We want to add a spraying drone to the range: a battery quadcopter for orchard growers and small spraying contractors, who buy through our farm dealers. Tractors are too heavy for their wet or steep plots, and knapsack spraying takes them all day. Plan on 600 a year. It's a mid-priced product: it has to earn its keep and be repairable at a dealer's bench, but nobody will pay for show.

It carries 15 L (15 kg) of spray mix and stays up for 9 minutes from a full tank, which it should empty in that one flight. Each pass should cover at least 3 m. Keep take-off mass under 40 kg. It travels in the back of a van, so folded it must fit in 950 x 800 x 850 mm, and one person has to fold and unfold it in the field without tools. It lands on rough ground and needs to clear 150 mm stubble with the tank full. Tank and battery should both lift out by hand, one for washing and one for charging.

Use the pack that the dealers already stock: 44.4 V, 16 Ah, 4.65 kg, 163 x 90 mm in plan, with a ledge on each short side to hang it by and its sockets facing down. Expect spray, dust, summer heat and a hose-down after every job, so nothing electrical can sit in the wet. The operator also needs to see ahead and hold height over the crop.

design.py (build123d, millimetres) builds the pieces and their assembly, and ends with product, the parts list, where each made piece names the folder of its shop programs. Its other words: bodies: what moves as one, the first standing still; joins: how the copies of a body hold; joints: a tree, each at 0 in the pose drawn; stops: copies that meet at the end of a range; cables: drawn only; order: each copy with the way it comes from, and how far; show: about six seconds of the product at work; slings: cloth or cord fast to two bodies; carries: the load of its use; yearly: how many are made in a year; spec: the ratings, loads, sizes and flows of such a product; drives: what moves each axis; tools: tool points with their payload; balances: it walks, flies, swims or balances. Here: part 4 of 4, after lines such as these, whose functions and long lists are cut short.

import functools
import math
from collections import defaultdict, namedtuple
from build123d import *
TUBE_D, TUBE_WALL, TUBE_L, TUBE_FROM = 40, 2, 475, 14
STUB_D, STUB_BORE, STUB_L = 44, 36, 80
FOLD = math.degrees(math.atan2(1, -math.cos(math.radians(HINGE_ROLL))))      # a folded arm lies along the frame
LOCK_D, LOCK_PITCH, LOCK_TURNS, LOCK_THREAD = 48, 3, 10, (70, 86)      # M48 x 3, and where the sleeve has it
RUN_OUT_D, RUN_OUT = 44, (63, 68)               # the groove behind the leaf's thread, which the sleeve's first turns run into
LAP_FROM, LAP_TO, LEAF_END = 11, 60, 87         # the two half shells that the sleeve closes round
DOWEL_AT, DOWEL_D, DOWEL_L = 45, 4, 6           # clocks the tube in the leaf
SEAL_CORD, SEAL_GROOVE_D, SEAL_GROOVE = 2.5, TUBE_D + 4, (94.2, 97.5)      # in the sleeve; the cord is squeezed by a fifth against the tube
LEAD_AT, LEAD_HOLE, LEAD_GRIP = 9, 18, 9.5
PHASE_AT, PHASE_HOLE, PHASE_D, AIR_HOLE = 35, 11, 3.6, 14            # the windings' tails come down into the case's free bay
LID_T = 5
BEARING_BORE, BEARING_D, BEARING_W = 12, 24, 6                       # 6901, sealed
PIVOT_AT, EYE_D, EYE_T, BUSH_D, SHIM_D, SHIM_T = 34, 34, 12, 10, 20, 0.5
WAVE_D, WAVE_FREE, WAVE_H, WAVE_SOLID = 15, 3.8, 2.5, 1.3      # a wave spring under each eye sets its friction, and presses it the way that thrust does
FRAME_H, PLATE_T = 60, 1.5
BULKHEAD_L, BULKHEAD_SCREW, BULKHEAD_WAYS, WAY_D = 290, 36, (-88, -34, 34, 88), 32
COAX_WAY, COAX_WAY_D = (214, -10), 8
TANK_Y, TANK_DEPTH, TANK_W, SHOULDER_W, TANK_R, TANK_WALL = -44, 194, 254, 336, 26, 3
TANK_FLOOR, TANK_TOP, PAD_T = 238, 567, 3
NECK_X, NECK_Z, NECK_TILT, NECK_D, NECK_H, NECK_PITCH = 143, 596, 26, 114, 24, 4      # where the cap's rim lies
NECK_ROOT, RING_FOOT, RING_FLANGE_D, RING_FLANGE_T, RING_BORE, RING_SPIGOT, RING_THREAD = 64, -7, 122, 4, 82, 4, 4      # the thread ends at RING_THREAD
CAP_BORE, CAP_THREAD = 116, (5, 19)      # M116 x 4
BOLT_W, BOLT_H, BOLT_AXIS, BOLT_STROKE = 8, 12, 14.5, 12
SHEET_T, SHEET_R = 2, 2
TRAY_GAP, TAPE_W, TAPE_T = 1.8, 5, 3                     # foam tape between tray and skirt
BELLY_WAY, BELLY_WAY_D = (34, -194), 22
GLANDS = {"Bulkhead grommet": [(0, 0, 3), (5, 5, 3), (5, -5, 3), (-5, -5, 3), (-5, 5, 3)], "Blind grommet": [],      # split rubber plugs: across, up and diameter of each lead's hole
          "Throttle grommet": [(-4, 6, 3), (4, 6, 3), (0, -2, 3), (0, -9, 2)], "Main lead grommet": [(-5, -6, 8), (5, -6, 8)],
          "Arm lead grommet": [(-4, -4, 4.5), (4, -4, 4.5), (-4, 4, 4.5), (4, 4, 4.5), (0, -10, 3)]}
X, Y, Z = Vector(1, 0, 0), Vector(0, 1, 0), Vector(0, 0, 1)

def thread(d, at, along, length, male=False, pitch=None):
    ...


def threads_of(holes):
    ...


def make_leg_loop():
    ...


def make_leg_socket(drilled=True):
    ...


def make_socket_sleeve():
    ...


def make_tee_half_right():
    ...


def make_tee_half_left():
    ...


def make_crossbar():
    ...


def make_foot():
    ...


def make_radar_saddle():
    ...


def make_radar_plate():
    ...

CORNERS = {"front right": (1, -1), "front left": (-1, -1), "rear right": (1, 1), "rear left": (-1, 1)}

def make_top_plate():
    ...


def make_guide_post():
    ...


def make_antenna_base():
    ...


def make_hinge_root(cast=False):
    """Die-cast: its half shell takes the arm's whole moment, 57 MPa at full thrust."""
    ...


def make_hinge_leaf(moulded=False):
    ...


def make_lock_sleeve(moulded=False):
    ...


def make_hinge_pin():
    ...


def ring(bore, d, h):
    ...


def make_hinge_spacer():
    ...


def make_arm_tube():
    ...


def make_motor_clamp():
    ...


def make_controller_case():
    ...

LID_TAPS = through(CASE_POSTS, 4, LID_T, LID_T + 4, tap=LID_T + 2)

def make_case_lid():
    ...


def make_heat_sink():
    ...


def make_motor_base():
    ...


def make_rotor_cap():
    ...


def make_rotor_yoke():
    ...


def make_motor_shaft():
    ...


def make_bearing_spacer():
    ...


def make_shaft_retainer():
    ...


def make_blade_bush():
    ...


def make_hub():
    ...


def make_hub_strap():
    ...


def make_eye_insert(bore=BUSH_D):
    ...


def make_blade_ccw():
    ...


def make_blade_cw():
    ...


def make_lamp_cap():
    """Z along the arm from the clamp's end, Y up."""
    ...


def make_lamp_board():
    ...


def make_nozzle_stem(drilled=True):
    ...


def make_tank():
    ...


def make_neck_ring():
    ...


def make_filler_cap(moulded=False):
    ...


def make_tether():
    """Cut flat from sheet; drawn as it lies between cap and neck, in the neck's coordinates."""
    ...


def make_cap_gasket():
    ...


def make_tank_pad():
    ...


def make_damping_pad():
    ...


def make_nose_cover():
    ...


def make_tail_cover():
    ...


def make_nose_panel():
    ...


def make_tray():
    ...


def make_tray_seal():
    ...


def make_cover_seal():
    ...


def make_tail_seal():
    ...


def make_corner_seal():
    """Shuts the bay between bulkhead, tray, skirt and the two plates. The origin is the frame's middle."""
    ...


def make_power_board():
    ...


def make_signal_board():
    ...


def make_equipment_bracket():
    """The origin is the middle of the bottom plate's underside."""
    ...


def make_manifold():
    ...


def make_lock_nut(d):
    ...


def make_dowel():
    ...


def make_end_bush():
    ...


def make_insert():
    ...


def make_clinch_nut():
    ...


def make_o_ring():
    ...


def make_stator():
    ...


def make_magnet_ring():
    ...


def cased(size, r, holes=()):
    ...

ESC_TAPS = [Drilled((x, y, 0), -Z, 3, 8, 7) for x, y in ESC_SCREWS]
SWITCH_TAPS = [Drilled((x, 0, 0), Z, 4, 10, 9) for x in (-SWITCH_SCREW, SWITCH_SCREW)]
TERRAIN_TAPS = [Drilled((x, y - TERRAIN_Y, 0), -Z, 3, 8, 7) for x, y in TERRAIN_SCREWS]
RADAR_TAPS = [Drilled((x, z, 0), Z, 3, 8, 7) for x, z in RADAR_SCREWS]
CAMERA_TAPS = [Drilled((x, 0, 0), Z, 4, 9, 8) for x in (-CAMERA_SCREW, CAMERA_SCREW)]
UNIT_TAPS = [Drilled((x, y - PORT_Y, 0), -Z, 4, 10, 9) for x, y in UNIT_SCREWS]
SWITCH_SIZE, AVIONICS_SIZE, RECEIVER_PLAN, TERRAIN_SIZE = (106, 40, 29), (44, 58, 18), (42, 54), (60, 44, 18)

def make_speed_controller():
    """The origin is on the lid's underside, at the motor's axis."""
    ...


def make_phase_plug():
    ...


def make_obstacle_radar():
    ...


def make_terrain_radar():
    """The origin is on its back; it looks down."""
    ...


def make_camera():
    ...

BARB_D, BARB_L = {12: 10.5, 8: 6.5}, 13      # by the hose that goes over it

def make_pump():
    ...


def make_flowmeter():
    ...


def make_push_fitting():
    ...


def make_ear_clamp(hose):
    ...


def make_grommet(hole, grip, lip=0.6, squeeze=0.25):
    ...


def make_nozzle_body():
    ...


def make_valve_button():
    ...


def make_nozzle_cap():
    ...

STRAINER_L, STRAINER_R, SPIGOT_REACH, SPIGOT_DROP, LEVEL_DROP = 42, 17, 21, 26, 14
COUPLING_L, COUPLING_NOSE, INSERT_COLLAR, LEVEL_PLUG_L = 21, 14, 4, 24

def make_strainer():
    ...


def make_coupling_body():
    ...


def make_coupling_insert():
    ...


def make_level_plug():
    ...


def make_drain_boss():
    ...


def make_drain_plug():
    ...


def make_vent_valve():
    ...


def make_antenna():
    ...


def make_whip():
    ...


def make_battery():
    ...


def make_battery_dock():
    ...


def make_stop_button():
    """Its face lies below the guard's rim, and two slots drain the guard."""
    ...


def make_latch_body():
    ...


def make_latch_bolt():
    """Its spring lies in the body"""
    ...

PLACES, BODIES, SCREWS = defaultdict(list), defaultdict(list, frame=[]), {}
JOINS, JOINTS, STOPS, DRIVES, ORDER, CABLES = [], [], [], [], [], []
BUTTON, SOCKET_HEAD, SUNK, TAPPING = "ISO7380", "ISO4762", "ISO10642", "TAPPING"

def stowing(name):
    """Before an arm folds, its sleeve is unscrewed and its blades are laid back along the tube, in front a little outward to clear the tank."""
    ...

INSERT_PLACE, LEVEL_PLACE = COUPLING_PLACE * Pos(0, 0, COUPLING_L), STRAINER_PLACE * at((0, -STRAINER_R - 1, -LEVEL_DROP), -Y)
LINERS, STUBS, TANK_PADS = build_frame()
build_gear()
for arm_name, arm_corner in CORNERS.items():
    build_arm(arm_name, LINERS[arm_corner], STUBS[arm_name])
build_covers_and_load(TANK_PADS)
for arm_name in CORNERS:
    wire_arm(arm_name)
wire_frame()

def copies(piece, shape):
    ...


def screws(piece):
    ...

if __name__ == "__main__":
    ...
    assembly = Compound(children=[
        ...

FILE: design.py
        *copies("End bush", make_end_bush()),  # End bush
        *copies("Tray", make_tray()),  # Tray
        *copies("Tray seal", make_tray_seal()),  # Tray seal
        *copies("Signal board", make_signal_board()),  # Signal board
        *copies("Power board", make_power_board()),  # Power board
        *copies("Equipment bracket", make_equipment_bracket()),  # Equipment bracket
        *copies("Camera", make_camera()),  # Camera
        *copies("Pump", make_pump()),  # Pump
        *copies("Flowmeter", make_flowmeter()),  # Flowmeter
        *copies("Ear clamp 12", make_ear_clamp(12)),  # Ear clamp 12
        *copies("Ear clamp 8", make_ear_clamp(8)),  # Ear clamp 8
        *copies("Belly grommet", make_grommet(BELLY_WAY_D, PLATE_T + SHEET_T)),  # Belly grommet
        *copies("Coax grommet", make_grommet(COAX_WAY_D, PLATE_T)),  # Coax grommet
        *copies("Manifold", make_manifold()),  # Manifold
        *copies("Push fitting", make_push_fitting()),  # Push fitting
        *copies("Anti-spark switch", cased(SWITCH_SIZE, 3, SWITCH_TAPS)),  # Anti-spark switch
        *copies("Guide post", make_guide_post()),  # Guide post
        *copies("Corner seal", make_corner_seal()),  # Corner seal
        *copies("Damping pad", make_damping_pad()),  # Damping pad
        *copies("Top plate", make_top_plate()),  # Top plate
        *copies("Antenna base", make_antenna_base()),  # Antenna base
        *copies("Antenna", make_antenna()),  # Antenna
        *copies("Battery dock", make_battery_dock()),  # Battery dock
        *copies("Stop button", make_stop_button()),  # Stop button
        *copies("Clinch nut", make_clinch_nut()),  # Clinch nut
        *copies("Satellite receiver", cased((*RECEIVER_PLAN, 14), 3)),  # Satellite receiver
        *copies("Flight controller", cased(AVIONICS_SIZE, 4)),  # Flight controller
        *copies("Radio receiver", cased((*RECEIVER_PLAN, 12), 3)),  # Radio receiver
        *copies("Cover seal", make_cover_seal()),  # Cover seal
        *copies("Tail seal", make_tail_seal()),  # Tail seal
        *copies("Tank pad", make_tank_pad()),  # Tank pad
        *copies("Leg loop", make_leg_loop()),  # Leg loop
        *copies("Foot", make_foot()),  # Foot
        *copies("Tee half right", make_tee_half_right()),  # Tee half right
        *copies("Tee half left", make_tee_half_left()),  # Tee half left
        *copies("Leg socket", make_leg_socket()),  # Leg socket
        *copies("Socket sleeve", make_socket_sleeve()),  # Socket sleeve
        *copies("Crossbar", make_crossbar()),  # Crossbar
        *copies("Radar saddle", make_radar_saddle()),  # Radar saddle
        *copies("Radar plate", make_radar_plate()),  # Radar plate
        *copies("Obstacle radar", make_obstacle_radar()),  # Obstacle radar
        *copies("Terrain radar", make_terrain_radar()),  # Terrain radar
        *copies("Whip aerial", make_whip()),  # Whip aerial
        *copies("Hinge root", make_hinge_root()),  # Hinge root
        *copies("Hinge leaf", make_hinge_leaf()),  # Hinge leaf
        *copies("Arm tube", make_arm_tube()),  # Arm tube
        *copies("Dowel", make_dowel()),  # Dowel
        *copies("Hinge spacer", make_hinge_spacer()),  # Hinge spacer
        *copies("Hinge pin", make_hinge_pin()),  # Hinge pin
        *copies("Pin washer", ring(5.3, 10, 1)),  # Pin washer
        *copies("Lock sleeve", make_lock_sleeve()),  # Lock sleeve
        *copies("Sleeve seal", make_o_ring()),  # Sleeve seal
        *copies("Motor clamp", make_motor_clamp()),  # Motor clamp
        *copies("Controller case", make_controller_case()),  # Controller case
        *copies("Lead grommet", make_grommet(LEAD_HOLE, LEAD_GRIP, lip=0)),  # Lead grommet
        *copies("Speed controller", make_speed_controller()),  # Speed controller
        *copies("Phase plug", make_phase_plug()),  # Phase plug
        *copies("Motor base", make_motor_base()),  # Motor base
        *copies("Bearing outer ring", ring(16.4, BEARING_D, BEARING_W)),  # Bearing outer ring
        *copies("Bearing inner ring", ring(BEARING_BORE, 15.8, BEARING_W)),  # Bearing inner ring
        *copies("Bearing spacer", make_bearing_spacer()),  # Bearing spacer
        *copies("Stator", make_stator()),  # Stator
        *copies("Rotor cap", make_rotor_cap()),  # Rotor cap
        *copies("Motor shaft", make_motor_shaft()),  # Motor shaft
        *copies("Rotor yoke", make_rotor_yoke()),  # Rotor yoke
        *copies("Magnet ring", make_magnet_ring()),  # Magnet ring
        *copies("Shaft retainer", make_shaft_retainer()),  # Shaft retainer
        *copies("Case lid", make_case_lid()),  # Case lid
        *copies("Phase grommet", make_grommet(PHASE_HOLE, LID_T)),  # Phase grommet
        *copies("Heat sink", make_heat_sink()),  # Heat sink
        *copies("Lamp cap", make_lamp_cap()),  # Lamp cap
        *copies("Lamp board", make_lamp_board()),  # Lamp board
        *copies("Nozzle stem", make_nozzle_stem()),  # Nozzle stem
        *copies("Nozzle body", make_nozzle_body()),  # Nozzle body
        *copies("Valve button", make_valve_button()),  # Valve button
        *copies("Nozzle cap", make_nozzle_cap()),  # Nozzle cap
        *copies("Hub", make_hub()),  # Hub
        *copies("Blade bush", make_blade_bush()),  # Blade bush
        *copies("Blade shim", ring(BUSH_D + 0.1, SHIM_D, SHIM_T)),  # Blade shim
        *copies("Blade CW", make_blade_cw()),  # Blade CW
        *copies("Wave washer", ring(BUSH_D + 0.5, WAVE_D, WAVE_H)),  # Wave washer
        *copies("Eye insert", make_eye_insert()),  # Eye insert
        *copies("Hub strap", make_hub_strap()),  # Hub strap
        *copies("Blade nut", make_lock_nut(6)),  # Blade nut
        *copies("Blade CCW", make_blade_ccw()),  # Blade CCW
        *copies("Nose cover", make_nose_cover()),  # Nose cover
        *copies("Insert", make_insert()),  # Insert
        *copies("Nose panel", make_nose_panel()),  # Nose panel
        *copies("Tail cover", make_tail_cover()),  # Tail cover
        *copies("Tank", make_tank()),  # Tank
        *copies("Strainer", make_strainer()),  # Strainer
        *copies("Drain boss", make_drain_boss()),  # Drain boss
        *copies("Drain plug", make_drain_plug()),  # Drain plug
        *copies("Coupling body", make_coupling_body()),  # Coupling body
        *copies("Coupling insert", make_coupling_insert()),  # Coupling insert
        *copies("Level plug", make_level_plug()),  # Level plug
        *copies("Neck ring", make_neck_ring()),  # Neck ring
        *copies("Filler cap", make_filler_cap()),  # Filler cap
        *copies("Cap gasket", make_cap_gasket()),  # Cap gasket
        *copies("Tether", make_tether()),  # Tether
        *copies("Vent valve", make_vent_valve()),  # Vent valve
        *copies("Battery", make_battery()),  # Battery
        *copies("Latch body", make_latch_body()),  # Latch body
        *copies("Latch bolt", make_latch_bolt()),  # Latch bolt
        *screws("Button screw M3x10"),  # Button screw M3x10
        *screws("Button screw M3x6"),  # Button screw M3x6
        *screws("Button screw M3x8"),  # Button screw M3x8
        *screws("Button screw M4x10"),  # Button screw M4x10
        *screws("Button screw M4x12"),  # Button screw M4x12
        *screws("Button screw M4x14"),  # Button screw M4x14
        *screws("Button screw M4x30"),  # Button screw M4x30
        *screws("Button screw M4x35"),  # Button screw M4x35
        *screws("Button screw M4x40"),  # Button screw M4x40
        *screws("Button screw M4x8"),  # Button screw M4x8
        *screws("Button screw M5x10"),  # Button screw M5x10
        *screws("Button screw M5x12"),  # Button screw M5x12
        *screws("Button screw M5x8"),  # Button screw M5x8
        *screws("Cap screw M3x30"),  # Cap screw M3x30
        *screws("Cap screw M4x22"),  # Cap screw M4x22
        *screws("Cap screw M5x16"),  # Cap screw M5x16
        *screws("Countersunk screw M3x8"),  # Countersunk screw M3x8
        *screws("Countersunk screw M4x22"),  # Countersunk screw M4x22
        *screws("Countersunk screw M6x35"),  # Countersunk screw M6x35
        *screws("Tapping screw 2.9x9.5"),  # Tapping screw 2.9x9.5
        *screws("Tapping screw 4.2x13"),  # Tapping screw 4.2x13
    ])

ALLOY, NYLON, SHEET, BLACK = "aluminium 6061-T6", "PA6-GF30", "aluminium 5052-H32", "#1c1c1e plastic"
ANODISED, SILVER, STAINLESS = "#202022 anodised", "aluminium", "stainless steel 303"
MADE = {
    "Bottom plate": (ALLOY, ANODISED), "Top plate": (ALLOY, ANODISED), "Side rail": (ALLOY, ANODISED), "Bulkhead": (ALLOY, ANODISED), "Corner block": (ALLOY, ANODISED),
    "Arm stub": (ALLOY, ANODISED), "Arm clip": (NYLON, BLACK), "Clip liner": ("rubber EPDM", "black rubber"), "Antenna base": (ALLOY, ANODISED),
    "Tray": (NYLON, BLACK), "Nose cover": ("ASA", "#e6e6e6 plastic"), "Tail cover": ("ASA", "#e6e6e6 plastic"), "Nose panel": ("ASA", "#262628 plastic"), "Cover seal": ("foam", "black rubber"),
    "Tail seal": ("foam", "black rubber"), "Corner seal": ("foam", "black rubber"), "Equipment bracket": (SHEET, ANODISED), "Guide post": ("acetal (POM)", BLACK), "Manifold": ("acetal (POM)", BLACK),
    "Power board": ("FR4", "green"), "Signal board": ("FR4", "green"), "Lamp board": ("FR4", "white"), "Damping pad": ("rubber EPDM", "black rubber"), "Tank pad": ("rubber EPDM", "black rubber"),
    "Leg loop": (ALLOY, ANODISED), "Crossbar": (ALLOY, ANODISED), "Leg socket": (NYLON, BLACK), "Tee half right": (NYLON, BLACK), "Tee half left": (NYLON, BLACK), "Foot": ("rubber EPDM", "black rubber"),
    "Radar saddle": (ALLOY, ANODISED), "Radar plate": (SHEET, ANODISED),
    "Hinge root": ("aluminium A380", "#1c1c1e paint"), "Hinge leaf": (NYLON, BLACK), "Lock sleeve": (NYLON, BLACK), "Hinge pin": (STAINLESS, "stainless steel"), "Hinge spacer": ("acetal (POM)", BLACK),
    "Motor clamp": (ALLOY, SILVER), "Controller case": (ALLOY, SILVER), "Case lid": (ALLOY, SILVER), "Heat sink": ("aluminium 6063-T6", SILVER), "Motor base": (ALLOY, SILVER),
    "Rotor cap": (ALLOY, ANODISED), "Rotor yoke": ("mild steel S235", "#202022 paint"), "Motor shaft": ("stainless steel 420", "stainless steel"), "Bearing spacer": (STAINLESS, "stainless steel"),
    "Shaft retainer": ("stainless steel 304", "stainless steel"), "Hub": (ALLOY, SILVER), "Hub strap": (ALLOY, SILVER), "Blade bush": (STAINLESS, "stainless steel"),
    "Eye insert": ("brass C360", "brass"), "Socket sleeve": (STAINLESS, "stainless steel"), "Tether": ("rubber EPDM", "black rubber"),
    "Blade CCW": (NYLON, "#2e2e30 plastic"), "Blade CW": (NYLON, "#2e2e30 plastic"), "Lamp cap": ("PC", "#f0f0f0 plastic"), "Nozzle stem": (NYLON, BLACK),
    "Tank": ("HDPE", "#dcdcdc plastic"), "Neck ring": ("HDPE", "#dcdcdc plastic"), "Filler cap": ("PP", BLACK), "Cap gasket": ("foam", "black rubber")}
PLANNED_THREADS = {
    "Case lid": threads_of(LID_TAPS),
    "Hinge leaf": [thread(LOCK_D, (0, 0, RUN_OUT[1]), Z, LEAF_END - 1 - RUN_OUT[1], True, LOCK_PITCH)],
    "Lock sleeve": [thread(LOCK_D, (0, 0, LOCK_THREAD[0] + 1), Z, LOCK_THREAD[1] - LOCK_THREAD[0] - 1, pitch=LOCK_PITCH)],
    "Neck ring": [thread(CAP_BORE, (0, 0, RING_THREAD), Z, NECK_H - 2 - RING_THREAD, True, NECK_PITCH)],
    "Filler cap": [thread(CAP_BORE, (0, 0, CAP_THREAD[0]), Z, CAP_THREAD[1] - CAP_THREAD[0], pitch=NECK_PITCH)]}
MOTOR_KIT = "frameless outrunner motor 9416, 36 slots, 42 poles, 110 rpm/V, 50 V, 80 A peak"
LATCH = f"spring slam latch, {BOLT_W} x {BOLT_H} mm bolt, {BOLT_STROKE} mm stroke, 5 N spring, with pull knob and hold-back catch"
NOZZLE = "flat-fan spray nozzle 110-015 with 8 mm push-in inlet, anti-drip valve and quick cap"


def unit(name, grams, material="ABS", finish=BLACK, holes=(), threads=()):
    return {"bought": name, "grams": grams, "material": material, "finish": finish, **({"threads": [*threads_of(holes), *threads]} if holes or threads else {})}


BOUGHT = {
    **{name: {"bought": f"{standard} {'' if standard == TAPPING else 'M'}{d}x{length}", "finish": "stainless steel"} for name, (standard, d, length) in SCREWS.items()},
    "Lock nut": {"bought": "ISO10511 M4", "finish": "stainless steel"}, "Pin washer": {"bought": "ISO7089 M5", "finish": "stainless steel"},
    "Wave washer": unit(f"three-turn wave spring washer with flat ends, {BUSH_D} x {WAVE_D}, free {WAVE_FREE}, 50 N at {WAVE_H}, solid {WAVE_SOLID}", 0.6,
                        "stainless spring steel 301", "stainless steel"),
    "Blade nut": {"bought": "ISO7040 M6", "finish": "stainless steel"}, "Dowel": {"bought": f"ISO2338 {DOWEL_D}x{DOWEL_L}", "finish": "stainless steel"},
    "Insert": {"bought": "INSERT M4x6"}, "Clinch nut": {"bought": "CLINCH M4"}, "Sleeve seal": {"bought": f"ORING {TUBE_D}x{SEAL_CORD}"},
    "Bearing outer ring": {"bought": "BEARING 6901"}, "Bearing inner ring": {"bought": "BEARING 6901"},
    "Latch body": unit(LATCH, 28, "aluminium", ANODISED), "Latch bolt": unit(LATCH, 16, "aluminium", ANODISED),
    "End bush": unit(f"flanged nylon cable bush for a {STUB_BORE} mm bore", 2.5, "PA6"), "Blade shim": unit(f"PTFE washer {BUSH_D} x {SHIM_D} x {SHIM_T}", 0.3, "PTFE", "white plastic"),
    "Arm tube": unit(f"carbon fibre tube {TUBE_D} x {TUBE_WALL} x {TUBE_L}, cut and drilled", 172, "carbon fibre", "#333335 plastic"),
    "Stator": unit(MOTOR_KIT, 480, "electrical steel M270-35A", "copper"), "Magnet ring": unit(MOTOR_KIT, 65, "NdFeB", "steel"),
    "Speed controller": unit("potted brushless speed controller 61 V 80 A with phase socket and 5 V lamp output", 85, "aluminium", holes=ESC_TAPS),
    "Phase plug": unit("keyed three-pole motor plug with 4 mm bullet contacts, 60 A, 90 A peak", 6, "PA6 V0", "#e0b020 plastic"),
    "Nozzle body": unit(NOZZLE, 32, "PA6", threads=[thread(12, (0, 0, 0), Z, 9, True)]), "Valve button": unit(NOZZLE, 2, "PP", "#d9903a plastic"), "Nozzle cap": unit(NOZZLE, 8, "PA6", "#62b022 plastic"),
    "Pump": unit("brushless diaphragm pump with controller for 12S to 14S packs, 44.4 V 60 W, 5 L/min, 3.5 bar, IP67", 390, "PA6", holes=UNIT_TAPS),
    "Flowmeter": unit("electromagnetic flowmeter 12 V 1 W, 0.3 to 8 L/min, IP67", 170, "PA6", holes=UNIT_TAPS),
    "Push fitting": unit("push-in fitting M10x1 for 8 mm hose", 6, "acetal (POM)", threads=[thread(10, (0, 0, 0), -Z, 6, True)]),
    "Strainer": unit("spin-weld tank outlet with 50-mesh strainer bowl and level switch", 35, "HDPE",
                     threads=[thread(12, (SPIGOT_REACH, 0, -SPIGOT_DROP), -X, 10), thread(8, (0, -STRAINER_R - 1, -LEVEL_DROP), -Y, 7, True, 1)]),
    "Coupling body": unit("self-closing quick coupling body, M12x1, 8 mm bore, FKM seals", 9, "acetal (POM)", threads=[thread(12, (0, 0, 0), -Z, 8, True)]),
    "Coupling insert": unit("self-closing quick coupling insert for 12 mm hose, FKM seals", 5, "acetal (POM)"),
    "Level plug": unit("M8x1 two-pole sensor plug, IP67", 5, "TPU", threads=[thread(8, (0, 0, 0), Z, 8, pitch=1)]),
    "Drain boss": unit("spin-weld boss M12x1", 1, "HDPE", "#dcdcdc plastic", threads=[thread(12, (0, 0, -2), Z, TANK_WALL + 2)]),
    "Drain plug": unit("screw plug M12x1 with FKM seal", 1, "PP", "#dcdcdc plastic", threads=[thread(12, (0, 0, 0), Z, 6, True)]),
    "Tray seal": unit(f"closed-cell EPDM foam tape {TAPE_W} x {TAPE_T}, cut to length", 1, "foam", "black rubber"),
    **{name: unit(f"split rubber sealing grommet for a {WAY_D} mm hole, " + (", ".join(f"{d:g}" for *_, d in holes) + " mm leads" if holes else "blind"), 6, "rubber EPDM", "black rubber")
       for name, holes in GLANDS.items()},
    **{f"Ear clamp {hose}": unit(f"stepless ear clamp for {hose} mm hose", 1.5, "stainless steel 304", "stainless steel") for hose in (8, 12)},
    "Vent valve": unit("push-in umbrella vent valve 6 mm", 1, "rubber FKM", "black rubber"),
    **{name + " grommet": unit(f"rubber cable grommet for a {d} mm hole", 1, "rubber EPDM", "black rubber")
       for name, d in {"Coax": COAX_WAY_D, "Belly": BELLY_WAY_D, "Lead": LEAD_HOLE, "Phase": PHASE_HOLE}.items()},
    "Camera": unit("FPV camera with two floodlights 12 V 8 W", 95, holes=CAMERA_TAPS),
    "Obstacle radar": unit("24 GHz obstacle radar 12 V 2 W", 85, holes=RADAR_TAPS), "Terrain radar": unit("24 GHz terrain radar 12 V 1.5 W", 60, holes=TERRAIN_TAPS),
    "Flight controller": unit("agricultural flight controller 5 V 3 W, three IMUs, two barometers", 75, "aluminium", SILVER),
    "Satellite receiver": unit("dual-antenna RTK satellite receiver with compass 5 V 1.5 W", 55), "Radio receiver": unit("2.4 GHz control and video receiver 5 V 3 W", 45),
    "Antenna": unit("helical GNSS antenna, M12x1", 20, threads=[thread(12, (0, 0, 0), -Z, 7, True)]),
    "Whip aerial": unit("2.4 GHz whip aerial with M4 stud and coaxial lead", 9, "TPU", threads=[thread(4, (0, 0, 0), -Z, 6, True)]),
    "Anti-spark switch": unit("potted anti-spark power switch 61 V 350 A, with paired 6 AWG leads and stop input", 220, "aluminium", holes=SWITCH_TAPS),
    "Battery dock": unit("keyed two-pole battery socket with floating 8 mm pins 61 V, 200 A rated, 350 A peak", 55, "PA6-GF30 V0"),
    "Stop button": unit("latching push button in a flanged guard, contact closed when pressed, IP67, with potted lead", 25, "PA6", "#b02018 plastic"),
    "Battery": unit("lithium smart battery in a hard case, 12S 44.4 V 16 Ah 20C, with keyed plug, BMS protection and thermistor", 4650)}
SPIN = {name + " rotor": 1440 * sx * sy for name, (sx, sy) in CORNERS.items()}
STOWED = {joint: value for name in CORNERS for joint, value in stowing(name).items()}

product = {
    "name": "Folding crop-spraying quadcopter, 15 L",
    "yearly": 600,
    "pieces": {**{name: {"folder": name.lower().replace(" ", "_"), "material": material, "finish": finish, **({"threads": PLANNED_THREADS[name]} if name in PLANNED_THREADS else {})}
                  for name, (material, finish) in MADE.items()}, **BOUGHT},
    "bodies": dict(BODIES), "joins": JOINS, "joints": JOINTS, "stops": STOPS, "drives": DRIVES, "cables": CABLES, "order": ORDER,
    "slings": [["Tether-1", "frame", "cap"]],      # the strap holds the cap to the neck, and unfolds as the cap comes off
    "balances": True,
    "tools": [{"on": "Tank-1", "at": (0, TANK_Y, 400), "payload_kg": 15}],
    "carries": [{"on": ["Tank-1"], "newtons": 150}],
    "show": [{"move": STOWED, "seconds": 0.8}, {"move": {name + " fold": FOLD for name in CORNERS}, "seconds": 1.2}, {"move": {name + " fold": 0 for name in CORNERS}, "seconds": 1.2},
             {"move": dict.fromkeys(STOWED, 0), "seconds": 0.8}, {"move": SPIN, "seconds": 3, "steady": True}],
    "spec": {"grams": 21150, "volts": 44.4, "watts": 4400, "run_hours": 0.15,      # 16.5 kg net and the 4.65 kg battery
             "flows": [{"of": "water", "bar": 0.04, "in": (0, TANK_Y, TANK_TOP - 30), "out": tuple((INSERT_PLACE * Pos(0, 0, INSERT_COLLAR + BARB_L - 2)).position), "bore": 6}],
             "loads": [{"on": f"Motor clamp-{k}", "newtons": 210, "way": (0, 0, 1)} for k in (1, 2, 3, 4)]}}
